**Kick-off: electric cylinder for press and platform builders**

Builders of small presses and motion platforms want to lift, hold and lower loads without oil or compressed air. We will sell them an electric cylinder as a bare axis. The buyer fits the servo.

**Work**
- Lift 330 kg straight up, 100 mm stroke, at 100 mm/s. The machine guides the load.
- The body takes 4.5 kN, push and pull.
- Hold the load with the power off.
- 500,000 full-load cycles, regreased with the servo in place.
- Survive an unloaded overrun at either end with the drive off. The rotor then holds 2.5 J.
- The rod may turn 2° at most.

**Servo (given)**
- 400 W, 60 mm square, up to 150 mm long; 1.27 N m at 3,000 rpm, 3.8 N m peak; brake 1.3 N m.
- Shaft 14 x 30 mm, pilot 50 mm, four M5 on a 70 mm circle.
- Fitted and removed from outside with hexagon keys, disturbing no drive setting.

**Machine (given)**
- The front face locates in a 42 mm hole and is held by four M10 screws on a 60 mm square.
- Rod thread M16 x 1.5 on a 30 mm stud.
- Magnetic switches, 5 mm wide and 4.6 mm high, that drop in from the side.

**Limits**
- With the servo on and the rod in: 410 mm long, 90 x 180 mm across.
- Under 6.5 kg without the servo.
- Indoors, workshop dust, no washing down.

**Business**
- 500 a year, at a works cost of €450.
- We are a turning and milling shop with a small assembly bench. There is no money for our own dies or moulds, and we don't cut gears or grind screws.

# The design

## What the load and the servo leave open

The load weighs 330 x 9.81 = 3,237 N. At 3,000 rpm, 100 mm/s needs at least 2.0 mm of travel per motor turn. With 85 % efficiency, the torque allows at most 2π x 1,270 x 0.85 / 3,237 = 2.1 mm. So the drive must give 2.0 mm per turn.

The servo's peak torque could push far beyond 4.5 kN. The buyer must therefore limit it to 1.7 N m, which gives 4.54 kN at 85 % efficiency. Without losses it would be 2π x 1,700 / 2.0 = 5.3 kN, so the final limit must be set from measured thrust before release.

## Design decisions

**1. Fold the drive beside the barrel.** From the rear block to the rod's tip the cylinder is 331 mm long. In line it could do without 25 mm of the rear block, but the gearbox with its adapter (88 mm) and the servo (150 mm) would still make that 544 mm, against 410 allowed. Folded, the length is 389 mm, and the servo ends 34 mm short of the mounting face.

**2. Gearbox 5:1, belt 1:1, screw lead 10 mm.** This gives 10 / 5 = 2.0 mm per turn.
- A 5:1 belt needs 75 teeth against 15. At 5 mm pitch that wheel is 119 mm across, over the 90 mm limit.
- A 5 mm lead with a 2.5:1 belt could fit, but its pulley sits on the servo's shaft, so every servo change disturbs the belt.
- A catalogue planetary gearbox brings its own bearings and a clamp hub. It carries 40 N m; the drive needs 1.7 x 5 = 8.5 N m.

**3. A belt that is set once.** Two 30-tooth pulleys at 80 mm centres take a 310 mm belt, 25 mm wide. The pull is 6.35 N m / 23.9 mm = 266 N at rated motor torque and 356 N at the torque limit. The belt may pull 560 N.
- The gearbox slides 2 mm each way. An M6 jack screw in the rear block pushes it outwards.
- Two spans at 200 N load its shaft with 400 N, against 1.2 kN allowed.
- Its pulley has no rims: at 46.6 mm it passes the 50.1 mm hole in the housing, where 52 mm rims would not.

**4. Rolled ball screw, 20 x 10.** A cycle is 20 turns, so the life target is 10 million turns. The screw's 11 kN rating gives (11 / 3.24)³ = 39 million. A rolled screw is enough for lifting and serves the cost aim.

**5. Thrust goes through one bolted stack.** Two 7302 B bearings, back to back, sit in the rear block between a 29 mm step and a threaded retainer. When the rod pulls with 4.5 kN, the step shears at 4,500 / (π x 42 x 29) = 1.2 MPa. When it pushes, the retainer's thread takes the load: counting half of its 4.5 mm of full thread, 4,500 / (π x 45 x 2.25) = 14 MPa. The block then presses on the belt housing's top wall, which four M6 screws hold to the barrel (1,125 N each, 56 MPa). The cover hangs on eight M4 (563 N each, 64 MPa).

**6. Barrel from stock air-cylinder tube.** It comes with a 50 mm bore, screw channels and switch slots. Our own section would need a die, and a barrel milled from solid would waste most of the bar.

**7. A bolted-in key stops the rod turning.** The stock bore is round, and a groove in it would again mean a die or a long broaching job. So a steel key is screwed to the wall, and a bronze slider in the piston runs on it. Lifting puts 3,237 x 0.01 / 2π / 0.9 = 5.7 N m on the nut. At 22.2 mm radius that is 257 N on a flank of 3.4 x 24 mm, or about 3.2 MPa.

**8. Hollow rod over the screw.** The rod is 30 mm with a 22 mm bore, so the screw disappears into it and costs no length. Its weakest section, the 26 mm thread relief, carries 4,500 / 151 mm² = 30 MPa. A 2 mm vent lets the air out to the barrel and its breather. An acetal ring steadies the screw's tip. Two PTFE bands guide the piston, and a dry PTFE-lined bush guides the rod.

**9. Rubber at both ends.** The 110 mm of travel leaves 5 mm spare beyond each end of the stroke. A 5 mm NBR ring lies on solid metal at each end. I estimate 1.6 mm of squash at under 4 kN for 2.5 J, still to be tested.

**10. Service from outside.** A 150 mm servo must lift 30 mm to free its shaft. With a 30 mm rear block that would take it 21 mm past the mounting face, into the machine. So the block is 55 mm long, and the lifted servo stays 4 mm behind the face. This costs some 0.3 kg. Two M6 holes in the motor adapter reach the clamp screws once the hub is turned to face them. Open, they would let dust in, so a short screw closes each. With the rod fully in, a nipple on the piston lies behind a plugged port in the barrel. Grease goes to the ball track, and a share of it to the key.

**11. No wiring inside.** Motor leads run straight from the servo to the cabinet. Switch leads leave along the barrel's slots.

## Making 500 a year without dies

- **Milled from 6061 plate:** belt housing, lid, front flange.
- **Turned, then milled, from 6061 bar:** rear block, front cover, piston, motor adapter. The block's bearing seat and register, the cover's bush seat and spigot, and the adapter's two pilot seats are each turned in one chucking.
- **Sawn and machined:** barrel from 6063 tube, guide key from bright C45 key steel.
- **Turned C45:** bearing retainer, rod end, and the rod from tube, then ground and hard-chromed.
- **Other turned parts:** end washers in free-cutting steel, tip guide in acetal.
- **Laser-cut S235, tapped:** nut plate.
- **Milled phosphor bronze:** key slider.
- **Cut NBR sheet:** both buffers at 90 Shore A, and the lid's gasket at 60.
- **Bought:** gearbox, screw and nut, bearings, bush, pulleys, belt, seals, seal sleeve, lock nut, port washers, wear bands, magnet, breather, nipple, plug, keys and screws.

## Assembly: the belt goes on near the end

1. Fit the clamp screws and the plain pulley to the gearbox.
2. Fit nipple, magnet and bands to the piston, and screw it on to the ball nut. Add the tip guide. Tighten rod and rod end between the flats of rod end and piston, so no tool grips the chrome. Lay in the slider.
3. Fit bearings, retainer and buffer to the rear block. Pass the screw through, and add sleeve and lock nut.
4. Slide on the barrel with its key, and bolt on the belt housing. Add cover and flange.
5. Turn the jack screw fully in; there is no room for it later. Set the gearbox in its slots, pushed inwards, and start its screws in the nut plate.
6. Push on the flanged pulley with the belt round it. Set the tension with the jack screw, tighten the gearbox and close the lid on its gasket.
7. Fit the motor adapter, and close its clamp holes with their two screws.

For a new belt, the lid, the screw's end washer and its pulley come off, and the gearbox screws and the jack screw are slackened.

## Check against the brief

| Target | Verdict |
|---|---|
| 330 kg | To be tested. It takes 1.21 N m at 85 % efficiency; real losses may bring that to 1.31, just over the servo's 1.27. It may give that for the second a lift lasts: lowering takes about 1.03² / 1.31 = 0.81, so the effective torque over both strokes is √((1.31² + 0.81²) / 2) = 1.09 N m |
| 100 mm stroke, 100 mm/s | Met: 100 mm plus 5 spare at each end; 100 mm/s at 3,000 rpm |
| 4.5 kN body | To be tested by a proof load; the sections worked above stay at or below 64 MPa |
| Hold with power off | Met: 3,237 x 0.01 / (2π x 5) = 1.03 N m on a 1.3 N m brake |
| 500,000 cycles | Screw met by calculation, and the thrust bearings are rated higher, at 13 kN; belt, gearbox, bush and slider to be tested |
| Greasing with the servo on | Met, through the side port |
| Overrun, 2.5 J | To be tested |
| Rod turns 2° at most | Met when new: 0.2 mm of nominal play at 22.2 mm is 0.5°, and about 1.6° with every tolerance at its loose limit; wear to be tested |
| Servo fit and exchange | Met: pilot 50, M5 on 70, clamp reached from outside with the hub turned to the holes. A 150 mm servo ends 34 mm short of the mounting face and lifts 30 mm to free its shaft, which leaves 4 mm |
| Machine faces and switches | Met: 42 pilot, M10 on 60 square, M16 x 1.5; slots 5.2 wide, 4.8 deep |
| 410 x 90 x 180 mm | Met: 389 x 80 x 159 |
| Under 6.5 kg | To be weighed: 5.7 to 6.1 kg by estimate |
| Workshop dust | To be tested: wiper, O-rings and breather guard the barrel, a gasket under the lid guards the belt, and two screws close the adapter's clamp holes |
| €450 | Not costed; stock tube, rolled screw and catalogue gearbox serve it, but bought prices and shop times must be added up before release |

Weak spots, all still open:
- The brake acts through the belt, so a broken belt drops the load. People under it need a separate catch. The machine's builder must fit it to the load's own guide, but hasn't agreed to yet, and our manual must demand it.
- A full load at full speed adds 1.65 J to an overrun, and at the lower end its weight pushes on as the rubber squashes. The buffers aren't sized for either. They must grow, or buyers must be asked to put stops on the load's guide.
- The barrel's wall is only about 1.2 mm between the switch slots and the end sockets. The corners carry the thrust there; the wall's stress over 500,000 cycles has yet to be worked out.

design.py (build123d, millimetres) builds the pieces and their assembly, and ends with product, the parts list, where each made piece names the folder of its shop programs. Its other words: bodies: what moves as one, the first standing still; joins: how the copies of a body hold; joints: a tree, each at 0 in the pose drawn; stops: copies that meet at the end of a range; couples: gears, screws, belts and cables; order: each copy with the way it comes from, and how far; show: about six seconds of the product at work; stands: false if it is held, hung or bolted down; mounted: what a wall, door or bench holds; part_of: the larger machine; in_place: wound, tied or threaded where it sits; carries: the load of its use; yearly: how many are made in a year; spec: the ratings, loads, sizes and flows of such a product; drives: what moves each axis; tools: tool points with their payload; unit: two parts of one bought reducer or screw; tolerances: datums, sizes and fits that matter, by piece. Part 1 of 2:

FILE: design.py
"""Folded servo electric cylinder, 63 frame: 5:1 planetary gearbox, 1:1 toothed belt, 20 x 10 ball screw, 100 mm stroke.
It is sold without its motor, and bolted on by its front flange."""

import math

from build123d import *


# ---------------------------------------------------------------- general
EDGE, SMALL_EDGE = 0.5, 0.3  # broken edges and lead-ins
LEAD_IN = 1  # where a seal or a thread starts
SLIP, KEYED_SLIP = 0.04, 0.02  # clearance off a pilot's spigot, and off a pulley's seat or the ball nut
RELIEF, RELIEF_UNDER, UNDERCUT = 3, 2, 0.5  # a thread's relief: its width, how far under an outside thread, how far over an inside one
FINE = 1.5  # pitch of the turned threads
CAP = {4: (7, 4, 3), 5: (8.5, 5, 4), 6: (10, 6, 5)}  # ISO 4762: head diameter, head height, key
PITCH = {4: 0.7, 5: 0.8, 6: 1, 10: 1.5}
CLEAR = {4: 4.5, 5: 5.5, 6: 6.6}
COUNTERBORE = {4: 7.5, 5: 9, 6: 11}
COUNTERSINK = 9  # for ISO 10642 M4
RUN_OUT = 3  # pitches of drilled hole under a blind thread

# ---------------------------------------------------------------- drive
STROKE, SPARE = 100, 5
TRAVEL = STROKE + 2 * SPARE
CENTRES = 80  # from the screw to the gearbox
LEAD, RATIO = 10, 5  # of the ball screw and of the gearbox
MOTOR_TORQUE, EFFICIENCY = 1.27, 0.85  # N m of the buyer's 400 W servo; the efficiency by which such cylinders are rated
THRUST = round(MOTOR_TORQUE * 1000 * math.tau * RATIO * EFFICIENCY / LEAD, -2)  # N
BODY_RATING = 4500  # N, push and pull: the buyer limits the servo to 1.7 N m

# ---------------------------------------------------------------- bought bearings and seals: bore, outside, width
THRUST_BEARING = (15, 42, 13)  # 7302 B
THRUST_SHOULDER_D = 26  # the thick side of its inner ring
ROD_BUSH = (30, 34, 20)  # ISO 3547, lined with PTFE: it runs dry
SCREW_SEAL = (20, 30, 5)
SLEEVE = (15, 20, 12)
LOCK_NUT = (15, 25, 5)  # KM2
O_RING_BORE, O_RING_CORD = 49.5, 2

# ---------------------------------------------------------------- belt housing and lid
HOUSING_W, HOUSING_L, HOUSING_H, HOUSING_R = 80, 158, 50, 2
HOUSING_BACK = 38  # from the screw's axis to its far end
HOUSING_Y = HOUSING_BACK - HOUSING_L / 2
POCKET_W, POCKET_L, POCKET_R, DECK = 62, 146, 9, 8
TENSION = 2  # the gearbox slides this far each way
JACK_D, JACK_AF, JACK_HEAD, JACK_Z = 6, 10, 4, 12  # ISO 4017: backed out of the rear block, its head pushes the gearbox and tightens the belt
JACK_L, JACK_TAP, JACK_DRILL = 20, 7.5, 9  # its length, and the depths of its hole
NUT_PLATE_W, NUT_PLATE_T, NUT_PLATE_R, NUT_PLATE_BORE = 61, 5, 6, 51
LID_T, LID_LIP, LID_LIP_W, LID_PLAY, LID_FLOOR = 7, 2.5, 3, 0.2, 4
GASKET_T = 1  # NBR of 60 Shore A, between lid and housing
LID_SCREW_GRID = (70, 65, 2, 3)  # pitch across, pitch along, counts
SINK_M4, SINK_M6 = 4.3, 6.5  # depths of the counterbores
TAP_DEPTH = 10  # blind M4 and M5 threads

# ---------------------------------------------------------------- barrel: stock profile tube for ISO 15552 air cylinders, drawn to a bore of 50 H11
FRAME, FRAME_R, BARREL_L = 63, 3, 189
TIE_PITCH, LOBE_D = 46.5, 16
VALLEY, VALLEY_AT = 28.5, 17.5  # beside each lobe: from the axis, and across the face
SIDE_FLAT, FRONT_FLAT = 31, 26  # widths of the slotted and of the plain faces
SLOT_PITCH, SLOT_MOUTH = 21, 5.2  # standard T-slots: a magnetic switch 5 wide and 4.6 high drops in from the side
SLOT_W, SLOT_LIP, SLOT_DEPTH = 6.5, 1.3, 4.8  # the switch's cam turns under the lips
PROFILE_R = 0.5
BORE = 50
SPIGOT_D, SPIGOT_L, SOCKET_DEPTH = 53, 8, 8.5  # the covers' seats in the barrel
GLAND_D, GLAND_W, GLAND_AT = 49.8, 2.7, 2.5  # O-ring groove, from the cover's face
TIE_DEPTH = 20
PORT_Z = 138
PORT_D, PORT_PITCH = 10, 1  # of the breather and of the grease port
PORT_WASHER = (10.2, 15, 2)
BREATHER_AF, BREATHER_H, BREATHER_L = 11, 4, 7
PLUG_D, PLUG_H, PLUG_L, PLUG_KEY = 14, 3, 8, 5  # DIN 908, in the grease port
KEY_W, KEY_T, KEY_L = 8, 4.5, 160  # guide key, whose back has the radius of the bore
KEY_MID, KEY_SCREWS, KEY_SCREW_PITCH, KEY_SINK = 100, 4, 40, 0.5

# ---------------------------------------------------------------- rear block and thrust bearings
BLOCK_H = 55  # so long that a 150 mm servo, lifted 30 mm off its seat, stays behind the mounting face
BLANK_D = 92  # round the corners of the square pieces
REGISTER_D, REGISTER_L = 52, 9  # in the housing
RETAINER_D, RETAINER_H, RETAINER_NOSE = 45, 9, 2.5
RETAINER_FLOOR, RETAINER_BORE, PIN_HOLE_D, PIN_HOLE_CIRCLE, PIN_HOLE_DEPTH = 2.5, 35, 3, 37, 4
THRUST_SEAT, STEP_BORE, STEP_T = 1, 26, 29  # the step carries the rear buffer
STEP_RELIEF = 0.5  # under the step, as wide as the retainer's bore: both bear on an outer ring only
THRUST_TOP = THRUST_SEAT + 2 * THRUST_BEARING[2]

# ---------------------------------------------------------------- end buffers
# NBR of 90 Shore A, lying on solid metal with room to bulge. Each takes the 2.5 J of a rotor at full speed in 1.6 mm, at under 4 kN.
REAR_BUFFER, FRONT_BUFFER, BUFFER_T = (STEP_BORE, 38), (34, 42), 5  # bore and outside; thickness
LUGS, LUG_W, LUG_D = 4, 6, 45.6  # they spring into a groove
STOP_MOUTH, STOP_GROOVE_D, STOP_GROOVE_W = 44, 46, BUFFER_T + 0.3

# ---------------------------------------------------------------- front cover and flange
COVER_H, BOSS_D, BOSS_PROUD = 16, 42, 3
FLANGE_W, FLANGE_T, FLANGE_R, MOUNT_PITCH = 78, 12, 2, 60
FLANGE_SCREWS, FLANGE_SCREW_CIRCLE = 8, 56
BOSS_TOP = COVER_H + FLANGE_T + BOSS_PROUD
BUFFER_SEAT, BUSH_SET_BACK = 3, 0.5  # the front buffer bears on the cover, clear of the bush
BUSH_Z = BUFFER_SEAT + BUSH_SET_BACK
BUSH_TOP = BUSH_Z + ROD_BUSH[2]
WIPER_LIP_D = 35
WIPER_D, WIPER_W, WIPER_LIP = 38, 4, 1.5  # its groove
WIPER_Z = BOSS_TOP - WIPER_LIP - WIPER_W

# ---------------------------------------------------------------- ball screw and nut
SCREW_D, SCREW_L, BALL_D = 20, 200, 3.175
NUT_D, NUT_L, NOSE_D, NOSE_L = 38, 36, 32, 14
LUBE_GROOVE_D, LUBE_GROOVE_W, LUBE_HOLE_D = 35, 3, 2.5  # the groove runs round the nut, the hole from it into the ball track
HOOK_HOLE_D, HOOK_HOLE_Z = 4, 7
LOCK_THREAD_L, SCREW_SEAT_D, TIP_D, TIP_L = 6, 12, 10, 10
GUIDE_PLAY, GUIDE_ROOM = 0.2, 0.4  # of the tip guide: on the screw, and in the rod's drawn bore

# ---------------------------------------------------------------- piston
PISTON_D, PISTON_L, SKIRT_L = 49, 26, 22  # its heights count from the nut's shoulder; the skirt reaches down over the nut
COLLAR_D, COLLAR_L, COLLAR_AF, COLLAR_FLATS_L = 43, 9, 38, 8  # it meets the front buffer; its flats hold the piston while nut and rod are tightened
WEB_Z, WEB_T, WEB_BORE, ROD_PILOT = 15, 4, 23, 4
BAND_D, BAND_W, BAND_GROOVE_W, BAND_END, BAND_PLAY, BAND_GAP = 47, 5, 5.2, 2, 0.12, 12.4
MAGNET, MAGNET_Z, MAGNET_GROOVE_W = (44, 48.6, 4), 12, 4.2
KEYWAY_W, KEYWAY_FLOOR = 9, 20.2
# Greased bronze: a flank of 3.4 x 24 takes the screw's torque at 3 MPa, 0.3 MPa m/s at full thrust and speed.
SLIDER_W, SLIDER_L, SLIDER_H, SLIDER_R, SLIDER_WEB, SLIDER_PLAY = 12, 24, 5.7, 2.5, 2, 0.1
SLIDER_FLOOR = KEYWAY_FLOOR - SLIDER_WEB
SET_SCREW_Z, SET_SCREW_L = 7, 8
GREASE_Z, KEY_FEED_D = -8, 1.5  # height of the nipple and of the nut's groove; the small hole from that groove to the guide key
NIPPLE_D, NIPPLE_L, NIPPLE_HEAD_D, NIPPLE_HEAD_H, NIPPLE_SINK = 5, 4, 7, 1, 1.3

# ---------------------------------------------------------------- rod and rod end
ROD_D, ROD_L, ROD_PLAY = 30, 175, 0.06  # ground this much under size, it is 30 f7 with its chrome
ROD_BORE, ROD_THREAD, END_THREAD, END_SPIGOT_L = 22, 28, 24, 16
ROD_THREAD_L = PISTON_L + COLLAR_L - WEB_Z - WEB_T - ROD_PILOT + 1
VENT_D, VENT_Z = 2, 18  # the hollow rod breathes into the barrel, between the piston's collar and the bush
END_COLLAR, FLATS_AF, FLATS_L = 10, 24, 8
STUD_D, STUD_L = 16, 30  # M16 x 1.5, the rod thread of ISO 15552 for a 50 bore
CENTRE_D, CENTRE_DEPTH, CENTRE_CONE = 3, 5, 5

# ---------------------------------------------------------------- belt drive
# The belt may pull 560 N. It pulls 266 N at the rated thrust and 356 N at the body's rating, and is set to 200 N a span (280 Hz).
BELT_PITCH, BELT_W, BELT_BACK, BELT_LAND = 5, 25, 1.17, 0.57  # 5GT
BELT_TOOTH = [(0.58, 1.94), (1.07, 1.61), (1.44, 0.97), (1.8, 0)]  # half a tooth: along the belt, depth
PULLEY_TEETH, PULLEY_FACE, PULLEY_RIM_D, PULLEY_RIM_T = 30, 27, 52, 1.5
PULLEY_HUB_D, PULLEY_HUB_L, PULLEY_SCREW_AT = 38, 9, 5  # the gearbox's pulley has a hub with two set screws, and no rims: the belt slides on to it
PULLEY_R = PULLEY_TEETH * BELT_PITCH / math.tau
PULLEY_L = PULLEY_FACE + 2 * PULLEY_RIM_T
BELT_TEETH = PULLEY_TEETH + 2 * CENTRES // BELT_PITCH
PULLEY_TOP, SEAT_L = 41, PULLEY_L - 0.5
SCREW_KEY, OUTPUT_KEY = (4, 2.5, 1.8, 20), (5, 3, 2.3, 25)  # DIN 6885: width, depth in shaft, depth in hub, length
WASHER_D, WASHER_T = 20, 4

# ---------------------------------------------------------------- gearbox: a catalogue unit of the 60 frame, bought closed, greased and tested
GEARBOX_W, GEARBOX_CORNER_D, GEARBOX_D, GEARBOX_CIRCLE = 60, 79, 59, 70
GEARBOX_FLANGE_T, NECK_H, NECK_R, SPOT_FACE_D, GEARBOX_BODY_H = 12, 5, 4, 10, 30
PILOT_D, PILOT_DEPTH = 50, 5  # 60 frame servo face: pilot 50, four M5 on 70, shaft 14 x 30
MOTOR_SHAFT_D, MOTOR_SHAFT_L = 14, 30
OUTPUT_NOSE_L, OUTPUT_SHOULDER, OUTPUT_JOURNAL_D, OUTPUT_SEAT_D, OUTPUT_SEAT_L = 6, 9, 20, 16, 28
GEARBOX_SEAT_W = PILOT_D + 0.1  # the long hole in the deck
INPUT_BOSS_D, INPUT_BOSS_H, INPUT_JOURNAL_D = 32, 12, 22
STAGE_D, STAGE_L, SUN_D, SUN_L, UNIT_PLAY = 42, 20, 12, 11, 0.1
HUB_D, HUB_TOP, SLIT_W, SLIT_ANGLE = 29, 35, 1, 50  # heights of the hub count from the adapter's seat
HUB_NECK_Z, HUB_NECK_D, HUB_NECK_W = 19.5, 17, 2
CLAMP_OFFSET, CLAMP_Z, CLAMP_SEAT = 10.5, 26.5, 4  # the two clamp screws

# ---------------------------------------------------------------- motor adapter, made to suit the buyer's servo
ADAPTER_H, CHAMBER_D, ACCESS_D = 41, 33, 6  # the access holes are tapped M6, and a short screw closes each
TIE_CIRCLE, TIE_ANGLE = 51, 20
TIE_SINK, TIE_L, TIE_TAP = 12, 40, 13

# ---------------------------------------------------------------- heights above the floor
DECK_Z = LID_T + GASKET_T + HOUSING_H
BARREL_Z = DECK_Z + BLOCK_H
COVER_Z = BARREL_Z + BARREL_L
FLANGE_Z = COVER_Z + COVER_H
SCREW_Z = DECK_Z + THRUST_TOP
NUT_Z = SCREW_Z + STEP_T + BUFFER_T
PISTON_Z = NUT_Z + NUT_L
GREASE_PORT_Z = PISTON_Z + GREASE_Z - BARREL_Z  # on the barrel: the nipple lies behind it with the rod drawn in
ROD_Z = PISTON_Z + WEB_Z + WEB_T
TIP_Z = ROD_Z + ROD_L + END_COLLAR + STUD_L
PULLEY_Z = PULLEY_TOP - PULLEY_L
OUTPUT_Z = DECK_Z - OUTPUT_SHOULDER
SLEEVE_Z = DECK_Z + THRUST_SEAT - SLEEVE[2]
NECK_TOP = GEARBOX_FLANGE_T + NECK_H
GEARBOX_BODY_Z = DECK_Z + NECK_TOP
ADAPTER_Z = GEARBOX_BODY_Z + GEARBOX_BODY_H

# ---------------------------------------------------------------- half sections of the turned pieces
# Corners from the bottom up: (diameter, height) or (diameter, height, chamfer).
BLOCK_OUT = [(REGISTER_D - SLIP, -REGISTER_L, EDGE), (REGISTER_D - SLIP, 0), (BLANK_D, 0), (BLANK_D, BLOCK_H),
             (SPIGOT_D - SLIP, BLOCK_H), (SPIGOT_D - SLIP, BLOCK_H + SPIGOT_L, EDGE)]
BLOCK_IN = [(RETAINER_D, -REGISTER_L, EDGE), (RETAINER_D, THRUST_SEAT), (THRUST_BEARING[1], THRUST_SEAT, EDGE), (THRUST_BEARING[1], THRUST_TOP),
            (RETAINER_BORE, THRUST_TOP), (RETAINER_BORE, THRUST_TOP + STEP_RELIEF), (STEP_BORE, THRUST_TOP + STEP_RELIEF),
            (STEP_BORE, THRUST_TOP + STEP_T), (STOP_MOUTH, THRUST_TOP + STEP_T), (STOP_MOUTH, BLOCK_H + SPIGOT_L, LEAD_IN)]
RETAINER_OUT = [(RETAINER_D, 0, LEAD_IN), (RETAINER_D, RETAINER_H - RETAINER_NOSE, LEAD_IN),
                (THRUST_BEARING[1] - 1, RETAINER_H - RETAINER_NOSE), (THRUST_BEARING[1] - 1, RETAINER_H)]
RETAINER_IN = [(SLEEVE[1] + 2, 0, EDGE), (SLEEVE[1] + 2, RETAINER_FLOOR), (SCREW_SEAL[1], RETAINER_FLOOR), (SCREW_SEAL[1], RETAINER_H - 1, EDGE),
               (RETAINER_BORE, RETAINER_H - 1), (RETAINER_BORE, RETAINER_H)]
COVER_OUT = [(SPIGOT_D - SLIP, -SPIGOT_L, EDGE), (SPIGOT_D - SLIP, 0), (BLANK_D, 0), (BLANK_D, COVER_H), (BOSS_D - SLIP, COVER_H), (BOSS_D - SLIP, BOSS_TOP, EDGE)]
COVER_IN = [(STOP_MOUTH, -SPIGOT_L, LEAD_IN), (STOP_MOUTH, BUFFER_SEAT), (ROD_BUSH[1], BUFFER_SEAT, EDGE), (ROD_BUSH[1], BUSH_TOP), (ROD_D + 1, BUSH_TOP),
            (ROD_D + 1, WIPER_Z), (WIPER_LIP_D, WIPER_Z), (WIPER_LIP_D, BOSS_TOP, EDGE)]
PISTON_H = PISTON_L + COLLAR_L
PISTON_OUT = [(PISTON_D, -SKIRT_L, EDGE), (PISTON_D, PISTON_L, EDGE), (COLLAR_D, PISTON_L), (COLLAR_D, PISTON_H, EDGE)]
PISTON_IN = [(NUT_D, -SKIRT_L, EDGE), (NUT_D, 0), (NOSE_D, 0, EDGE), (NOSE_D, WEB_Z), (WEB_BORE, WEB_Z), (WEB_BORE, WEB_Z + WEB_T), (ROD_THREAD, WEB_Z + WEB_T),
             (ROD_THREAD, PISTON_H - ROD_PILOT), (ROD_D, PISTON_H - ROD_PILOT), (ROD_D, PISTON_H, EDGE)]
BAND_Z = (BAND_END - SKIRT_L, PISTON_L - BAND_END - BAND_GROOVE_W)
ROD_OUT = [(ROD_THREAD, 0, LEAD_IN), (ROD_THREAD, ROD_THREAD_L), (ROD_D - ROD_PLAY, ROD_THREAD_L, EDGE), (ROD_D - ROD_PLAY, ROD_L, EDGE)]
END_SOCKET_L = END_SPIGOT_L + RELIEF + 1
ROD_IN = [(ROD_BORE, 0, EDGE), (ROD_BORE, ROD_L - END_SOCKET_L), (END_THREAD, ROD_L - END_SOCKET_L), (END_THREAD, ROD_L, EDGE)]
END_H = END_COLLAR + STUD_L
END_OUT = [(END_THREAD, -END_SPIGOT_L, LEAD_IN), (END_THREAD, 0), (ROD_D - ROD_PLAY, 0), (ROD_D - ROD_PLAY, END_COLLAR, EDGE),
           (STUD_D, END_COLLAR), (STUD_D, END_H, 1.5)]
GUIDE_OUT = [(ROD_BORE - GUIDE_ROOM, 0, EDGE), (ROD_BORE - GUIDE_ROOM, TIP_L - GUIDE_PLAY, EDGE)]
GUIDE_IN = [(TIP_D + GUIDE_PLAY, 0, EDGE), (TIP_D + GUIDE_PLAY, TIP_L - GUIDE_PLAY, EDGE)]
WASHER_OUT = [(WASHER_D, 0), (WASHER_D, WASHER_T, EDGE)]
WASHER_IN = [(CLEAR[4], 0), (CLEAR[4], WASHER_T, (COUNTERSINK - CLEAR[4]) / 2)]
GEARBOX_OUT = [(PILOT_D - SLIP, -OUTPUT_NOSE_L, EDGE), (PILOT_D - SLIP, 0), (GEARBOX_CORNER_D, 0), (GEARBOX_CORNER_D, GEARBOX_FLANGE_T, 1),
               (GEARBOX_D, GEARBOX_FLANGE_T), (GEARBOX_D, NECK_TOP, SMALL_EDGE)]
GEARBOX_IN = [(OUTPUT_JOURNAL_D + UNIT_PLAY, -OUTPUT_NOSE_L), (OUTPUT_JOURNAL_D + UNIT_PLAY, NECK_TOP)]
GEARBOX_BODY_OUT = [(GEARBOX_D, 0, SMALL_EDGE), (GEARBOX_D, GEARBOX_BODY_H, SMALL_EDGE), (INPUT_BOSS_D - SLIP, GEARBOX_BODY_H), (INPUT_BOSS_D - SLIP, GEARBOX_BODY_H + INPUT_BOSS_H, EDGE)]
GEARBOX_BODY_IN = [(STAGE_D, 0), (STAGE_D, STAGE_L), (INPUT_JOURNAL_D + UNIT_PLAY, STAGE_L), (INPUT_JOURNAL_D + UNIT_PLAY, GEARBOX_BODY_H + INPUT_BOSS_H)]
STAGE_Z = GEARBOX_BODY_Z - OUTPUT_Z  # above the output shaft's shoulder
OUTPUT_OUT = [(OUTPUT_SEAT_D - KEYED_SLIP, -OUTPUT_SEAT_L, EDGE), (OUTPUT_SEAT_D - KEYED_SLIP, 0), (OUTPUT_JOURNAL_D, 0), (OUTPUT_JOURNAL_D, STAGE_Z + UNIT_PLAY),
              (STAGE_D - 2, STAGE_Z + UNIT_PLAY), (STAGE_D - 2, STAGE_Z + STAGE_L - UNIT_PLAY)]
SUN_TOP, HUB_HEAD, HUB_FLOOR = STAGE_L - GEARBOX_BODY_H, HUB_NECK_Z + HUB_NECK_W, ADAPTER_H - MOTOR_SHAFT_L - 0.5
HUB_OUT = [(SUN_D, SUN_TOP - SUN_L), (SUN_D, SUN_TOP), (INPUT_JOURNAL_D, SUN_TOP), (INPUT_JOURNAL_D, HUB_HEAD), (HUB_D, HUB_HEAD, EDGE), (HUB_D, HUB_TOP, EDGE)]
HUB_IN = [(0, SUN_TOP - SUN_L), (0, HUB_FLOOR), (MOTOR_SHAFT_D, HUB_FLOOR), (MOTOR_SHAFT_D, HUB_TOP, EDGE)]
ADAPTER_OUT = [(GEARBOX_D, 0), (GEARBOX_CORNER_D, (GEARBOX_CORNER_D - GEARBOX_D) / 2), (GEARBOX_CORNER_D, ADAPTER_H, EDGE)]
ADAPTER_IN = [(INPUT_BOSS_D, 0, EDGE), (INPUT_BOSS_D, INPUT_BOSS_H), (CHAMBER_D, INPUT_BOSS_H + 1), (CHAMBER_D, ADAPTER_H - PILOT_DEPTH, EDGE),
              (PILOT_D, ADAPTER_H - PILOT_DEPTH), (PILOT_D, ADAPTER_H, EDGE)]

# ---------------------------------------------------------------- hole patterns
BOTTOM = (Align.CENTER, Align.CENTER, Align.MIN)


def on_circle(diameter, count, first=0):
    turns = [math.radians(first + 360 * k / count) for k in range(count)]
    return [(diameter / 2 * math.cos(a), diameter / 2 * math.sin(a)) for a in turns]


def on_grid(across, along, nx=2, ny=2, y=0):
    return [((i - (nx - 1) / 2) * across, y + (j - (ny - 1) / 2) * along) for i in range(nx) for j in range(ny)]


BARREL_HOLES = on_grid(TIE_PITCH, TIE_PITCH)
LID_HOLES = on_grid(*LID_SCREW_GRID, y=HOUSING_Y)
MOUNT_HOLES = on_grid(MOUNT_PITCH, MOUNT_PITCH)
FLANGE_HOLES = on_circle(FLANGE_SCREW_CIRCLE, FLANGE_SCREWS, 180 / FLANGE_SCREWS)
CORNER_HOLES = on_circle(GEARBOX_CIRCLE, 4, 45)
TIE_HOLES = on_circle(TIE_CIRCLE, 4, TIE_ANGLE)
PIN_HOLES = on_circle(PIN_HOLE_CIRCLE, 4)
PULLEY_SCREWS = [(0, OUTPUT_SEAT_D / 2 - OUTPUT_KEY[1] + OUTPUT_KEY[0]), (90, OUTPUT_SEAT_D / 2)]  # angle, and radius of the tip: on the key, on the shaft
KEY_HOLES = [along for _, along in on_grid(0, KEY_SCREW_PITCH, 1, KEY_SCREWS)]


# ---------------------------------------------------------------- features
def half_section(outside, inside=None):
    """The sketch that a turned piece is revolved from."""
    corners = outside + (inside or [(0, outside[0][1]), (0, outside[-1][1])])[::-1]
    with BuildSketch(Plane.XZ) as section:
        Polygon(*[(d / 2, z) for d, z, *_ in corners], align=None)
        for d, z, *size in corners:
            if size:
                chamfer(section.vertices().sort_by_distance((d / 2, z, 0))[0], size[0])
    return section.sketch


def groove(d0, d1, z, width):
    """A square groove between two diameters."""
    with BuildSketch(Plane.XZ) as section:
        with Locations((min(d0, d1) / 2, z)):
            Rectangle(abs(d1 - d0) / 2, width, align=Align.MIN)
    revolve(section.sketch, Axis.Z, mode=Mode.SUBTRACT)


def at_height(points, z, flipped=False):
    return [Location((x, y, z), (180 * flipped, 0, 0)) for x, y in points]


def tapped(d, depth):
    """A blind thread at each current location, with the drilled hole under it."""
    Hole(d / 2, depth)
    Hole((d - PITCH[d]) / 2, depth + RUN_OUT * PITCH[d])


def shaft_keyway(d, key, z):
    """A closed keyway towards +x, its middle at z."""
    with BuildSketch(Plane.YZ.offset(d / 2 - key[1])) as slot:
        with Locations((0, z)):
            SlotOverall(key[3], key[0], rotation=90)
    extrude(slot.sketch, amount=key[1], mode=Mode.SUBTRACT)


def outer_edges(part, z):
    """The rim of the flat face at that height."""
    faces = part.faces().filter_by(Plane.XY).filter_by(lambda f: abs(f.center().Z - z) < 1e-3)
    return faces.sort_by(SortBy.AREA)[-1].outer_wire().edges()


def barrel_section():
    with BuildSketch() as section:
        Rectangle(2 * VALLEY, 2 * VALLEY_AT)
        Rectangle(2 * VALLEY_AT, 2 * VALLEY)
        Rectangle(TIE_PITCH, TIE_PITCH)
        for first, flat in ((0, SIDE_FLAT), (90, FRONT_FLAT)):  # the raised faces
            with PolarLocations(0, 2, first):
                Polygon((VALLEY, -VALLEY_AT), (FRAME / 2, -flat / 2), (FRAME / 2, flat / 2), (VALLEY, VALLEY_AT), align=None)
        with Locations(*BARREL_HOLES):
            Circle(LOBE_D / 2)
        with GridLocations(FRAME - SLOT_LIP, SLOT_PITCH, 2, 2):  # switch slots
            Rectangle(SLOT_LIP, SLOT_MOUTH, mode=Mode.SUBTRACT)
        with GridLocations(FRAME - SLOT_LIP - SLOT_DEPTH, SLOT_PITCH, 2, 2):
            Rectangle(SLOT_DEPTH - SLOT_LIP, SLOT_W, mode=Mode.SUBTRACT)
        fillet(section.vertices().filter_by(lambda v: min(abs(v.X), abs(v.Y)) < VALLEY_AT + 0.1), PROFILE_R * 0.6)
        Circle(BORE / 2, mode=Mode.SUBTRACT)
        with Locations(*BARREL_HOLES):  # screw channels, at the core size of M6
            Circle((6 - PITCH[6]) / 2, mode=Mode.SUBTRACT)
    return section.sketch


# ---------------------------------------------------------------- made pieces: the body
def make_belt_housing():
    with BuildPart() as housing:
        with BuildSketch():
            with Locations((0, HOUSING_Y)):
                RectangleRounded(HOUSING_W, HOUSING_L, HOUSING_R)
        extrude(amount=HOUSING_H)
        chamfer(outer_edges(housing, HOUSING_H), EDGE)
        with BuildSketch():
            with Locations((0, HOUSING_Y)):
                RectangleRounded(POCKET_W, POCKET_L, POCKET_R)
        extrude(amount=HOUSING_H - DECK, mode=Mode.SUBTRACT)
        with BuildSketch(Plane.XY.offset(HOUSING_H)):  # seats of the rear block and of the gearbox
            Circle(REGISTER_D / 2)
            with Locations((0, -CENTRES)):
                SlotCenterToCenter(2 * TENSION, GEARBOX_SEAT_W, rotation=90)
        extrude(amount=-DECK, mode=Mode.SUBTRACT)
        chamfer([e for w in housing.faces().sort_by(Axis.Z)[-1].inner_wires() for e in w.edges()], EDGE)
        with BuildSketch(Plane.XY.offset(HOUSING_H)):
            with Locations(*[(x, y - CENTRES) for x, y in CORNER_HOLES]):
                SlotCenterToCenter(2 * TENSION, CLEAR[5], rotation=90)
            with Locations(*BARREL_HOLES):
                Circle(CLEAR[6] / 2)
        extrude(amount=-DECK, mode=Mode.SUBTRACT)
        with Locations(*at_height(LID_HOLES, 0, flipped=True)):
            tapped(4, TAP_DEPTH)
    return housing.part


def make_housing_lid():
    with BuildPart() as lid:
        with BuildSketch():
            with Locations((0, HOUSING_Y)):
                RectangleRounded(HOUSING_W, HOUSING_L, HOUSING_R)
        extrude(amount=LID_T)
        chamfer(outer_edges(lid, 0), EDGE)
        with BuildSketch(Plane.XY.offset(LID_T)):  # the lip that locates it
            with Locations((0, HOUSING_Y)):
                RectangleRounded(POCKET_W - LID_PLAY, POCKET_L - LID_PLAY, POCKET_R)
        extrude(amount=LID_LIP)
        chamfer(outer_edges(lid, LID_T + LID_LIP), EDGE)
        with BuildSketch(Plane.XY.offset(LID_FLOOR)):  # room for the end washer of the screw's pulley
            with Locations((0, HOUSING_Y)):
                RectangleRounded(POCKET_W - 2 * LID_LIP_W, POCKET_L - 2 * LID_LIP_W, POCKET_R)
        extrude(amount=LID_T, mode=Mode.SUBTRACT)
        with Locations(*at_height(LID_HOLES, 0, flipped=True)):
            CounterBoreHole(CLEAR[4] / 2, COUNTERBORE[4] / 2, SINK_M4)
    return lid.part


def make_lid_gasket():
    with BuildPart() as gasket:
        with BuildSketch():
            with Locations((0, HOUSING_Y)):
                RectangleRounded(HOUSING_W, HOUSING_L, HOUSING_R)
                RectangleRounded(POCKET_W, POCKET_L, POCKET_R, mode=Mode.SUBTRACT)
            with Locations(*LID_HOLES):
                Circle(CLEAR[4] / 2, mode=Mode.SUBTRACT)
        extrude(amount=GASKET_T)
    return gasket.part


def make_nut_plate():
    """It slides under the deck with the gearbox and takes its four screws."""
    with BuildPart() as plate:
        with BuildSketch():
            RectangleRounded(NUT_PLATE_W, NUT_PLATE_W, NUT_PLATE_R)
            Circle(NUT_PLATE_BORE / 2, mode=Mode.SUBTRACT)
        extrude(amount=NUT_PLATE_T)
        with Locations(*at_height(CORNER_HOLES, NUT_PLATE_T)):
            Hole(5 / 2)
    return plate.part


def make_rear_block():
    with BuildPart() as block:
        revolve(half_section(BLOCK_OUT, BLOCK_IN), Axis.Z)
        with BuildSketch():
            RectangleRounded(FRAME, FRAME, FRAME_R)
        extrude(amount=2 * BLOCK_H, both=True, mode=Mode.INTERSECT)
        chamfer(outer_edges(block, BLOCK_H), EDGE)
        groove(RETAINER_D - 1, RETAINER_D + UNDERCUT, THRUST_SEAT - RELIEF, RELIEF)
        groove(GLAND_D, SPIGOT_D, BLOCK_H + GLAND_AT, GLAND_W)
        groove(STOP_MOUTH, STOP_GROOVE_D, THRUST_TOP + STEP_T, STOP_GROOVE_W)
        with Locations(*at_height(BARREL_HOLES, BLOCK_H)):
            Hole(CLEAR[6] / 2)
        with Locations(Location((0, -FRAME / 2, JACK_Z), (90, 0, 0))):  # for the belt's jack screw
            Hole(JACK_D / 2, JACK_TAP)
            Hole((JACK_D - PITCH[JACK_D]) / 2, JACK_DRILL)
    return block.part


def make_bearing_retainer():
    with BuildPart() as retainer:
        revolve(half_section(RETAINER_OUT, RETAINER_IN), Axis.Z)
        with Locations(*at_height(PIN_HOLES, 0, flipped=True)):  # for a pin spanner
            Hole(PIN_HOLE_D / 2, PIN_HOLE_DEPTH)
    return retainer.part


def make_barrel():
    with BuildPart() as barrel:
        extrude(barrel_section(), amount=BARREL_L)
        for z, flipped in ((0, True), (BARREL_L, False)):
            with Locations(*at_height([(0, 0)], z, flipped)):
                CounterSinkHole(SPIGOT_D / 2, SPIGOT_D / 2 + EDGE, SOCKET_DEPTH, 90)
            with Locations(*at_height(BARREL_HOLES, z, flipped)):
                Hole(6 / 2, TIE_DEPTH)
        with Locations(Location((0, -FRAME / 2, PORT_Z), (90, 0, 0))):
            Hole(PORT_D / 2, FRAME / 4)
        with Locations(Location((-FRAME / 2, 0, GREASE_PORT_Z), (0, -90, 0))):  # grease port, in a side that the motor leaves free
            Hole(PORT_D / 2, FRAME / 4)
        with Locations(*[Location((0, FRAME / 2, KEY_MID + z), (-90, 0, 0)) for z in KEY_HOLES]):
            CounterSinkHole(CLEAR[4] / 2, COUNTERSINK / 2 + KEY_SINK, FRAME / 4, 90)
    return barrel.part


def make_guide_key():
    """It lies along x with its back up."""
    with BuildPart() as key:
        with BuildSketch() as plan:
            Rectangle(KEY_L, KEY_W)
            chamfer(plan.vertices(), LEAD_IN)
        extrude(amount=-KEY_T)
        with Locations((0, 0, -BORE / 2)):  # the back lies in the barrel's bore
            Cylinder(BORE / 2, 2 * KEY_L, rotation=(0, 90, 0), mode=Mode.INTERSECT)
        with Locations(*[(x, 0) for x in KEY_HOLES]):
            Hole(4 / 2)
    return key.part


def make_front_cover():
    with BuildPart() as cover:
        revolve(half_section(COVER_OUT, COVER_IN), Axis.Z)
        with BuildSketch():
            RectangleRounded(FRAME, FRAME, FRAME_R)
        extrude(amount=BOSS_TOP, both=True, mode=Mode.INTERSECT)
        chamfer(outer_edges(cover, 0), EDGE)
        groove(GLAND_D, SPIGOT_D, -GLAND_AT - GLAND_W, GLAND_W)
        groove(STOP_MOUTH, STOP_GROOVE_D, BUFFER_SEAT - STOP_GROOVE_W, STOP_GROOVE_W)
        groove(ROD_D + 1, WIPER_D, WIPER_Z, WIPER_W)
        with Locations(*at_height(BARREL_HOLES, COVER_H)):
            CounterBoreHole(CLEAR[6] / 2, COUNTERBORE[6] / 2, SINK_M6)
        with Locations(*at_height(FLANGE_HOLES, COVER_H)):
            tapped(4, TAP_DEPTH)
    return cover.part


def make_front_flange():
    with BuildPart() as flange:
        with BuildSketch():
            RectangleRounded(FLANGE_W, FLANGE_W, FLANGE_R)
            Circle(BOSS_D / 2, mode=Mode.SUBTRACT)
        extrude(amount=FLANGE_T)
        chamfer(flange.faces().filter_by(Plane.XY).edges(), EDGE)
        with Locations(*at_height(FLANGE_HOLES, FLANGE_T)):
            CounterBoreHole(CLEAR[4] / 2, COUNTERBORE[4] / 2, SINK_M4)
        with Locations(*at_height(MOUNT_HOLES, FLANGE_T)):  # tapped M10 for the machine's frame
            Hole(10 / 2)
    return flange.part


def turned(outside, inside=None):
    with BuildPart() as piece:
        revolve(half_section(outside, inside), Axis.Z)
    return piece.part


def buffer_ring(bore, outside):
    with BuildPart() as ring:
        with BuildSketch():
            with PolarLocations(0, LUGS):
                Rectangle(LUG_D, LUG_W, align=(Align.MIN, Align.CENTER))
            Circle(LUG_D / 2, mode=Mode.INTERSECT)
            Circle(outside / 2)
            Circle(bore / 2, mode=Mode.SUBTRACT)
        extrude(amount=BUFFER_T)
    return ring.part


def make_rear_buffer():
    return buffer_ring(*REAR_BUFFER)


def make_front_buffer():
    return buffer_ring(*FRONT_BUFFER)


# ---------------------------------------------------------------- made pieces: rod and screw
def make_piston():
    with BuildPart() as piston:
        revolve(half_section(PISTON_OUT, PISTON_IN), Axis.Z)
        groove(NOSE_D - 1, NOSE_D + UNDERCUT, WEB_Z - RELIEF, RELIEF)
        groove(ROD_THREAD - 1, ROD_THREAD + UNDERCUT, WEB_Z + WEB_T, RELIEF)
        for z in BAND_Z:
            groove(BAND_D, PISTON_D, z, BAND_GROOVE_W)
        groove(MAGNET[0], PISTON_D, MAGNET_Z, MAGNET_GROOVE_W)
        with Locations((0, KEYWAY_FLOOR, -SKIRT_L)):  # clears the guide key
            Box(KEYWAY_W, PISTON_D, SKIRT_L + PISTON_H, align=(Align.CENTER, Align.MIN, Align.MIN), mode=Mode.SUBTRACT)
        with BuildSketch(Plane.XZ.offset(-SLIDER_FLOOR)):  # pocket of the slider
            with Locations((0, PISTON_L / 2)):
                RectangleRounded(SLIDER_W, SLIDER_L, SLIDER_R)
        extrude(amount=-PISTON_D, mode=Mode.SUBTRACT)
        with Locations(*[(side * (COLLAR_AF + COLLAR_D) / 2, 0, PISTON_H - COLLAR_FLATS_L) for side in (-1, 1)]):  # spanner flats
            Box(COLLAR_D, COLLAR_D, COLLAR_FLATS_L, align=BOTTOM, mode=Mode.SUBTRACT)
        with Locations(Location((PISTON_D / 2, 0, SET_SCREW_Z), (0, 90, 0))):
            Hole(4 / 2, PISTON_D / 4)
        with Locations(Location((-PISTON_D / 2, 0, GREASE_Z), (0, -90, 0))):  # the nipple opens into the nut's groove, however the nut stands
            CounterBoreHole(NIPPLE_D / 2, COUNTERBORE[4] / 2, NIPPLE_SINK, PISTON_D / 4)
        with Locations(Location((0, KEYWAY_FLOOR, GREASE_Z), (-90, 0, 0))):  # a share of the grease goes on to the key
            Hole(KEY_FEED_D / 2, PISTON_D / 8)
    return piston.part


def make_key_slider():
    with BuildPart() as slider:
        with BuildSketch():
            RectangleRounded(SLIDER_W - SLIDER_PLAY, SLIDER_L - SLIDER_PLAY, SLIDER_R)
        extrude(amount=SLIDER_H)
        with Locations((0, 0, SLIDER_WEB)):
            Box(KEY_W + SLIDER_PLAY, SLIDER_L, SLIDER_H, align=BOTTOM, mode=Mode.SUBTRACT)
    return slider.part


def make_rod():
    with BuildPart() as rod:
        revolve(half_section(ROD_OUT, ROD_IN), Axis.Z)
        groove(ROD_THREAD - RELIEF_UNDER, ROD_THREAD, ROD_THREAD_L - RELIEF, RELIEF)
        groove(END_THREAD - 1, END_THREAD + UNDERCUT, ROD_L - END_SOCKET_L, RELIEF)
        with Locations(Location((ROD_D / 2, 0, VENT_Z), (0, 90, 0))):
            Hole(VENT_D / 2, ROD_D / 4)
    return rod.part


def make_rod_end():
    with BuildPart() as end:
        revolve(half_section(END_OUT), Axis.Z)
        groove(END_THREAD - RELIEF_UNDER, END_THREAD, -RELIEF, RELIEF)
        groove(STUD_D - RELIEF_UNDER, STUD_D, END_COLLAR, RELIEF)
        with Locations(*[(side * (FLATS_AF + ROD_D) / 2, 0, END_COLLAR - FLATS_L) for side in (-1, 1)]):  # spanner flats
            Box(ROD_D, ROD_D, FLATS_L, align=BOTTOM, mode=Mode.SUBTRACT)
        with Locations((0, 0, END_H)):
            CounterSinkHole(CENTRE_D / 2, CENTRE_CONE / 2, CENTRE_DEPTH, 60)
    return end.part


def make_tip_guide():
    return turned(GUIDE_OUT, GUIDE_IN)


def make_end_washer():
    return turned(WASHER_OUT, WASHER_IN)


# ---------------------------------------------------------------- made pieces: the motor's side
def make_motor_adapter():
    with BuildPart() as adapter:
        revolve(half_section(ADAPTER_OUT, ADAPTER_IN), Axis.Z)
        Box(GEARBOX_W, GEARBOX_W, 2 * ADAPTER_H, mode=Mode.INTERSECT)
        with Locations(*at_height(TIE_HOLES, ADAPTER_H)):
            CounterBoreHole(CLEAR[5] / 2, COUNTERBORE[5] / 2, TIE_SINK)
        with Locations(*at_height(CORNER_HOLES, ADAPTER_H)):
            tapped(5, TAP_DEPTH)
        for side in (1, -1):
            with Locations(Location((side * GEARBOX_W / 2, -side * CLAMP_OFFSET, CLAMP_Z), (0, side * 90, 0))):
                Hole(ACCESS_D / 2, GEARBOX_W / 2 - CLAMP_SEAT)
    return adapter.part


# ---------------------------------------------------------------- the bought gearbox
def make_gearbox_flange():
    with BuildPart() as flange:
        revolve(half_section(GEARBOX_OUT, GEARBOX_IN), Axis.Z)
        neck = flange.edges().filter_by(GeomType.CIRCLE).filter_by(lambda e: abs(e.radius - GEARBOX_D / 2) < 1e-3)
        fillet(neck.sort_by(Axis.Z)[0], NECK_R)
        Box(GEARBOX_W, GEARBOX_W, GEARBOX_W, mode=Mode.INTERSECT)
        with Locations(*at_height(CORNER_HOLES, GEARBOX_FLANGE_T)):
            Cylinder(SPOT_FACE_D / 2, NECK_H, align=BOTTOM, mode=Mode.SUBTRACT)
            Hole(CLEAR[5] / 2)
    return flange.part


def make_gearbox_body():
    with BuildPart() as body:
        revolve(half_section(GEARBOX_BODY_OUT, GEARBOX_BODY_IN), Axis.Z)
        with Locations(*at_height(TIE_HOLES, GEARBOX_BODY_H)):
            tapped(5, TIE_TAP)
    return body.part


def make_output_shaft():
    """Its shoulder lies on z = 0."""
    with BuildPart() as shaft:
        revolve(half_section(OUTPUT_OUT), Axis.Z)
        shaft_keyway(OUTPUT_SEAT_D, OUTPUT_KEY, -OUTPUT_SEAT_L / 2)
        with Locations((0, 0, STAGE_Z + STAGE_L)):
            Hole(SUN_D / 2 + UNIT_PLAY, SUN_L + UNIT_PLAY)
    return shaft.part


def clamp_seats():
    """Where the heads of the hub's two screws bear, one on each side of the slit."""
    return [Rot(0, 0, turn) * Location((CLAMP_OFFSET, CLAMP_SEAT, CLAMP_Z), (-90, 0, 0)) for turn in (0, 180)]


def make_clamp_hub():
    with BuildPart() as hub:
        revolve(half_section(HUB_OUT, HUB_IN), Axis.Z)
        groove(HUB_NECK_D, INPUT_JOURNAL_D, HUB_NECK_Z, HUB_NECK_W)  # the neck lets the two jaws close
        with Locations((0, 0, HUB_NECK_Z)):
            Box(HUB_D, SLIT_W, HUB_TOP, align=BOTTOM, mode=Mode.SUBTRACT)
        with Locations(*clamp_seats()):
            Cylinder(COUNTERBORE[4] / 2, HUB_D, align=BOTTOM, mode=Mode.SUBTRACT)
            Hole(CLEAR[4] / 2, CLAMP_SEAT)
            Hole(4 / 2, HUB_D)
    return hub.part


# ---------------------------------------------------------------- other bought pieces
def ring(bore, outside, width, edge=0):
    ends = [(0, edge), (width, edge)] if edge else [(0,), (width,)]
    return turned([(outside, *end) for end in ends], [(bore, *end) for end in ends])


def hexagon_socket(key, top, depth):
    with BuildSketch(Plane.XY.offset(top)) as socket:
        RegularPolygon(key / 2, 6, major_radius=False)
    extrude(socket.sketch, amount=-depth, mode=Mode.SUBTRACT)


def make_cap_screw(d, length):
    head, height, key = CAP[d]
    with BuildPart() as screw:
        revolve(half_section([(d, -length, 0.12 * d), (d, 0), (head, 0), (head, height, 0.1 * d)]), Axis.Z)
        hexagon_socket(key, height, 0.55 * height)
    return screw.part


def make_countersunk_screw(length, d=4):
    with BuildPart() as screw:
        revolve(half_section([(d, -length, 0.1 * d), (d, -0.62 * d), (2.24 * d, 0)]), Axis.Z)
        hexagon_socket(2.5, 0, 0.44 * d)
    return screw.part


def make_set_screw(d=4):
    with BuildPart() as screw:
        revolve(half_section([(d, -SET_SCREW_L, 0.12 * d), (d, 0)]), Axis.Z)
        hexagon_socket(d / 2, 0, d / 2)
    return screw.part


def hexagon_head(across, height, edge):
    with BuildSketch() as head:
        RegularPolygon(across / 2, 6, major_radius=False)
    extrude(head.sketch, amount=height)
    corners = across / math.cos(math.radians(30))
    revolve(half_section([(corners, 0), (corners, height, edge)]), Axis.Z, mode=Mode.INTERSECT)


def make_jack_screw():
    with BuildPart() as screw:
        hexagon_head(JACK_AF, JACK_HEAD, 0.7)
        revolve(half_section([(JACK_D, -JACK_L, 0.1 * JACK_D), (JACK_D, 0)]), Axis.Z)
    return screw.part


def make_thrust_ring(outer, ball=7.9, balls=9):
    """A ring of the 7302 B. The balls and their cage go with the outer ring, whose thick side is up."""
    bore, outside, width = THRUST_BEARING
    middle = (bore + outside) / 2
    low, high = (middle + 0.6 * ball, middle + 0.95 * ball) if outer else (THRUST_SHOULDER_D, middle - 0.95 * ball)
    with BuildPart() as piece:
        if outer:
            revolve(half_section([(outside, 0, EDGE), (outside, width, EDGE)], [(high, 0), (high, width / 2), (low, width / 2), (low, width)]), Axis.Z)
            with Locations((0, 0, width / 2)):
                with PolarLocations(middle / 2, balls):
                    Sphere(ball / 2)
            revolve(half_section([(middle + 2, 3), (middle + 2, width - 3)], [(middle, 3), (middle, width - 3)]), Axis.Z)
        else:
            revolve(half_section([(low, 0), (low, width / 2), (high, width / 2), (high, width)], [(bore, 0, EDGE), (bore, width, EDGE)]), Axis.Z)
            with Locations((0, 0, width / 2)):
                Torus(middle / 2, ball / 2 + 0.03, mode=Mode.SUBTRACT)
    return piece.part


def make_lip_seal(shaft, outside, width):
    """The air side lies on z = 0."""
    room = outside - shaft
    case = [(outside - 0.15 * room, 0), (outside, 0.15 * width), (outside, 0.85 * width), (outside - 0.15 * room, width)]
    lip = [(0.25, 0), (0.25, 0.3), (0, 0.72), (0.25, 0.92), (0.45, 0.92), (0.45, 0.3), (0.72, 0.3), (0.72, 1)]
    return turned(case, [(shaft + across * room, up * width) for across, up in lip])


def make_wiper():
    top = WIPER_W + WIPER_LIP + 0.5
    return turned([(WIPER_D, 0, EDGE), (WIPER_D, WIPER_W, EDGE), (WIPER_LIP_D - 0.4, WIPER_W), (ROD_D + 2, top)],
                  [(ROD_D + 1.5, 0), (ROD_D + 1.5, WIPER_W - 1), (ROD_D - 0.5, top)])


def make_o_ring():
    with BuildPart() as o_ring:
        Torus((O_RING_BORE + O_RING_CORD) / 2, O_RING_CORD / 2)
    return o_ring.part


def make_lock_nut(slot=4, depth=2):
    bore, outside, height = LOCK_NUT
    with BuildPart() as nut:
        revolve(half_section([(outside, 0, EDGE), (outside, height, 1.5)], [(bore, 0), (bore, height)]), Axis.Z)
        with PolarLocations(outside / 2, 4):
            Box(2 * depth, slot, height, align=BOTTOM, mode=Mode.SUBTRACT)
    return nut.part


def make_drive_key(key):
    with BuildPart() as piece:
        with BuildSketch():
            SlotOverall(key[3], key[0])
        extrude(amount=key[0])
        chamfer(piece.faces().filter_by(Plane.XY).edges(), 0.2)
    return piece.part


def make_ball_screw():
    """Its shoulder lies on z = 0. The ball track is right-handed."""
    seat = PULLEY_TOP - SCREW_Z
    journal = THRUST_BEARING[0]
    outline = [(SCREW_SEAT_D - KEYED_SLIP, seat - SEAT_L, EDGE), (SCREW_SEAT_D - KEYED_SLIP, seat), (journal, seat, 0.3), (journal, 0),
               (SCREW_D, 0, 0.3), (SCREW_D, SCREW_L, EDGE), (TIP_D, SCREW_L), (TIP_D, SCREW_L + TIP_L, EDGE)]
    with BuildPart() as screw:
        revolve(half_section(outline), Axis.Z)
        groove(journal - 1.4, journal, seat + LOCK_THREAD_L + 0.5, 1.5)
        shaft_keyway(SCREW_SEAT_D, SCREW_KEY, seat - SEAT_L / 2)
        with Locations(*at_height([(0, 0)], seat - SEAT_L, flipped=True), (0, 0, SCREW_L + TIP_L)):
            tapped(4, TAP_DEPTH)
        with BuildSketch(Plane.XZ):
            with Locations((SCREW_D / 2 + 0.3, 0)):
                Circle(BALL_D / 2)
        turn = sweep(path=Edge.make_helix(LEAD, LEAD, SCREW_D / 2), is_frenet=True, mode=Mode.PRIVATE)
        for k in range(SCREW_L // LEAD - 1):  # the track stops short of the tip
            add(Pos(0, 0, LEAD / 2 + k * LEAD) * turn, mode=Mode.SUBTRACT)
    return screw.part


def make_ball_nut():
    top, lube, outside = NUT_L + NOSE_L, NUT_L + GREASE_Z, NUT_D - KEYED_SLIP
    with BuildPart() as nut:
        revolve(half_section([(outside, 0, EDGE), (outside, NUT_L, EDGE), (NOSE_D, NUT_L), (NOSE_D, top, LEAD_IN)],
                             [(SCREW_D + 0.2, 0), (SCREW_D + 0.2, top)]), Axis.Z)
        groove(NOSE_D - 2, NOSE_D, NUT_L, 2)
        for z in (0, top - 1):  # the wipers lie back from its ends
            groove(SCREW_D, SCREW_D + 6, z, 1)
        groove(LUBE_GROOVE_D, NUT_D, lube - LUBE_GROOVE_W / 2, LUBE_GROOVE_W)
        with Locations(Location((-NUT_D / 2, 0, lube), (0, -90, 0))):  # into the ball track, between the wipers
            Hole(LUBE_HOLE_D / 2, NUT_D / 2)
        with Locations(Location((0, -NUT_D / 2, HOOK_HOLE_Z), (90, 0, 0))):  # for a hook spanner
            Hole(HOOK_HOLE_D / 2, 3)
        for k in range(3):  # seats of the ball returns
            with Locations(Rot(0, 0, 30 + 120 * k) * Location((NUT_D / 2, 0, (k + 0.8) * LEAD), (0, 90, 0))):
                Hole(4, 1)
    return nut.part


def split_ring(bore, outside, width):
    """It is open at the guide key."""
    with BuildPart() as band:
        with BuildSketch():
            Circle(outside / 2)
            Circle(bore / 2, mode=Mode.SUBTRACT)
            Rectangle(BAND_GAP, outside, align=(Align.CENTER, Align.MIN), mode=Mode.SUBTRACT)
        extrude(amount=width)
    return band.part


def make_grease_nipple(funnel=3.5, bore=1.5, slot=0.8):
    with BuildPart() as nipple:
        revolve(half_section([(NIPPLE_D, -NIPPLE_L, 0.4), (NIPPLE_D, 0), (NIPPLE_HEAD_D, 0), (NIPPLE_HEAD_D, NIPPLE_HEAD_H, SMALL_EDGE)],
                             [(bore, -NIPPLE_L), (bore, 0), (funnel, NIPPLE_HEAD_H)]), Axis.Z)
        with Locations((0, 0, NIPPLE_HEAD_H)):
            Box(NIPPLE_HEAD_D, slot, slot, mode=Mode.SUBTRACT)
    return nipple.part


def make_grease_plug():
    with BuildPart() as plug:
        revolve(half_section([(PORT_D, -PLUG_L, 0.7), (PORT_D, 0), (PLUG_D, 0), (PLUG_D, PLUG_H, EDGE)]), Axis.Z)
        hexagon_socket(PLUG_KEY, PLUG_H, PLUG_KEY)
    return plug.part


def make_breather():
    with BuildPart() as breather:
        hexagon_head(BREATHER_AF, BREATHER_H, 0.8)
        revolve(half_section([(PORT_D, -BREATHER_L, 0.6), (PORT_D, 0)], [(5, -BREATHER_L), (5, 0)]), Axis.Z)
        with Locations((0, 0, BREATHER_H)):  # the sintered disc lies back from its face
            Hole(3, 0.5)
    return breather.part

def pulley_grooves_and_keyway(bore, key, low, face, depth=2.16, width=3.15):
    with BuildSketch(Plane.XY.offset(low)) as grooves:
        with PolarLocations(PULLEY_R - BELT_LAND, PULLEY_TEETH, 180 / PULLEY_TEETH):
            SlotOverall(2 * depth, width)
    extrude(grooves.sketch, amount=face, mode=Mode.SUBTRACT)
    with BuildSketch() as keyway:
        Rectangle(bore / 2 + key[2], key[0], align=(Align.MIN, Align.CENTER))
    extrude(keyway.sketch, amount=2 * PULLEY_L, both=True, mode=Mode.SUBTRACT)


def make_screw_pulley():
    tip, low, high = 2 * (PULLEY_R - BELT_LAND), PULLEY_RIM_T, PULLEY_RIM_T + PULLEY_FACE
    outline = [(PULLEY_RIM_D, 0), (PULLEY_RIM_D, low - 0.5), (tip, low), (tip, high), (PULLEY_RIM_D, high + 0.5), (PULLEY_RIM_D, PULLEY_L)]
    with BuildPart() as pulley:
        revolve(half_section(outline, [(SCREW_SEAT_D, 0, SMALL_EDGE), (SCREW_SEAT_D, PULLEY_L, SMALL_EDGE)]), Axis.Z)
        pulley_grooves_and_keyway(SCREW_SEAT_D, SCREW_KEY, low, PULLEY_FACE)
    return pulley.part


def make_gearbox_pulley():
    """The end of its hub lies on z = 0, against the shaft's shoulder."""
    tip, low = 2 * (PULLEY_R - BELT_LAND), PULLEY_Z - OUTPUT_Z
    outline = [(tip, low, EDGE), (tip, -PULLEY_HUB_L), (PULLEY_HUB_D, -PULLEY_HUB_L), (PULLEY_HUB_D, 0, EDGE)]
    with BuildPart() as pulley:
        revolve(half_section(outline, [(OUTPUT_SEAT_D, low, SMALL_EDGE), (OUTPUT_SEAT_D, 0, SMALL_EDGE)]), Axis.Z)
        pulley_grooves_and_keyway(OUTPUT_SEAT_D, OUTPUT_KEY, low, -PULLEY_HUB_L - low)
        with Locations(*[Rot(0, 0, turn) * Location((PULLEY_HUB_D / 2, 0, -PULLEY_SCREW_AT), (0, 90, 0)) for turn, _ in PULLEY_SCREWS]):
            Hole(4 / 2, PULLEY_HUB_D / 3)
    return pulley.part


def belt_point(s, h):
    """The point s along the belt's pitch line, and h outside it."""
    lap, s = divmod(s, BELT_TEETH * BELT_PITCH / 2)
    turn = max(s - CENTRES, 0) / PULLEY_R
    x, y = (PULLEY_R + h) * math.cos(turn), CENTRES / 2 - min(s, CENTRES) - (PULLEY_R + h) * math.sin(turn)
    return (-x, -y) if lap else (x, y)


def make_timing_belt():
    tooth = [(-u, depth) for u, depth in BELT_TOOTH[::-1]] + BELT_TOOTH
    with BuildPart() as belt:
        with BuildSketch():
            SlotCenterToCenter(CENTRES, 2 * (PULLEY_R + BELT_BACK), rotation=90)
            Polygon(*[belt_point((k + 0.5) * BELT_PITCH + u, -BELT_LAND - depth) for k in range(BELT_TEETH) for u, depth in tooth][::-1], align=None, mode=Mode.SUBTRACT)
        extrude(amount=BELT_W / 2, both=True)
    return belt.part


# ---------------------------------------------------------------- assembly
if __name__ == "__main__":
    def up(z, x=0, y=0):
        return Location((x, y, z))

    def down(z, x=0, y=0):
        return Location((x, y, z), (180, 0, 0))

    gearbox = Location((0, -CENTRES, 0))
    hub = gearbox * Location((0, 0, ADAPTER_Z), (0, 0, SLIT_ANGLE))
    port = Location((0, -FRAME / 2, BARREL_Z + PORT_Z), (90, 0, 0))
    grease_port = Location((-FRAME / 2, 0, BARREL_Z + GREASE_PORT_Z), (0, -90, 0))
    thrust = [up(DECK_Z + THRUST_SEAT), down(SCREW_Z)]  # back to back
    screw_ends = [up(SCREW_Z + SCREW_L + TIP_L), down(PULLEY_Z)]

    thrust_outer, thrust_inner = make_thrust_ring(True), make_thrust_ring(False)
    end_washer, port_washer, o_ring, wear_band = make_end_washer(), ring(*PORT_WASHER), make_o_ring(), split_ring(BAND_D, BORE - BAND_PLAY, BAND_W)
    m4x12, m4x16, m5x25, m5x40, m6x10, m6x25, m6x80 = (make_cap_screw(*size) for size in ((4, 12), (4, 16), (5, 25), (5, TIE_L), (6, 10), (6, 25), (6, 80)))
    key_screw, end_screw, set_screw = make_countersunk_screw(10), make_countersunk_screw(12), make_set_screw()

    assembly = Compound(children=[
        up(LID_T + GASKET_T) * make_belt_housing(),  # Belt housing-1
        up(0) * make_housing_lid(),  # Housing lid-1
        up(LID_T) * make_lid_gasket(),  # Lid gasket-1
        *[down(SINK_M4, x, y) * m4x12 for x, y in LID_HOLES],  # Lid screw
        up(DECK_Z) * make_rear_block(),  # Rear block-1
        *[down(DECK_Z - DECK, x, y) * m6x80 for x, y in BARREL_HOLES],  # Rear barrel screw
        *[place * thrust_outer for place in thrust],  # Thrust bearing outer ring
        *[place * thrust_inner for place in thrust],  # Thrust bearing inner ring
        up(DECK_Z + THRUST_SEAT - RETAINER_H) * make_bearing_retainer(),  # Bearing retainer-1
        up(DECK_Z + THRUST_SEAT - RETAINER_H + RETAINER_FLOOR) * make_lip_seal(*SCREW_SEAL),  # Screw seal-1
        up(NUT_Z - BUFFER_T) * make_rear_buffer(),  # Rear buffer-1
        up(COVER_Z + BUFFER_SEAT - BUFFER_T) * make_front_buffer(),  # Front buffer-1
        *[up(z) * o_ring for z in (BARREL_Z + GLAND_AT + GLAND_W / 2, COVER_Z - GLAND_AT - GLAND_W / 2)],  # Cover O-ring
        up(BARREL_Z) * make_barrel(),  # Barrel-1
        Location((0, BORE / 2, BARREL_Z + KEY_MID), (-90, 0, 90)) * make_guide_key(),  # Guide key-1
        *[Location((0, FRAME / 2 - KEY_SINK, BARREL_Z + KEY_MID + z), (-90, 0, 0)) * key_screw for z in KEY_HOLES],  # Key screw with thread lock
        *[place * port_washer for place in (port, grease_port)],  # Port washer
        port * up(PORT_WASHER[2]) * make_breather(),  # Breather-1
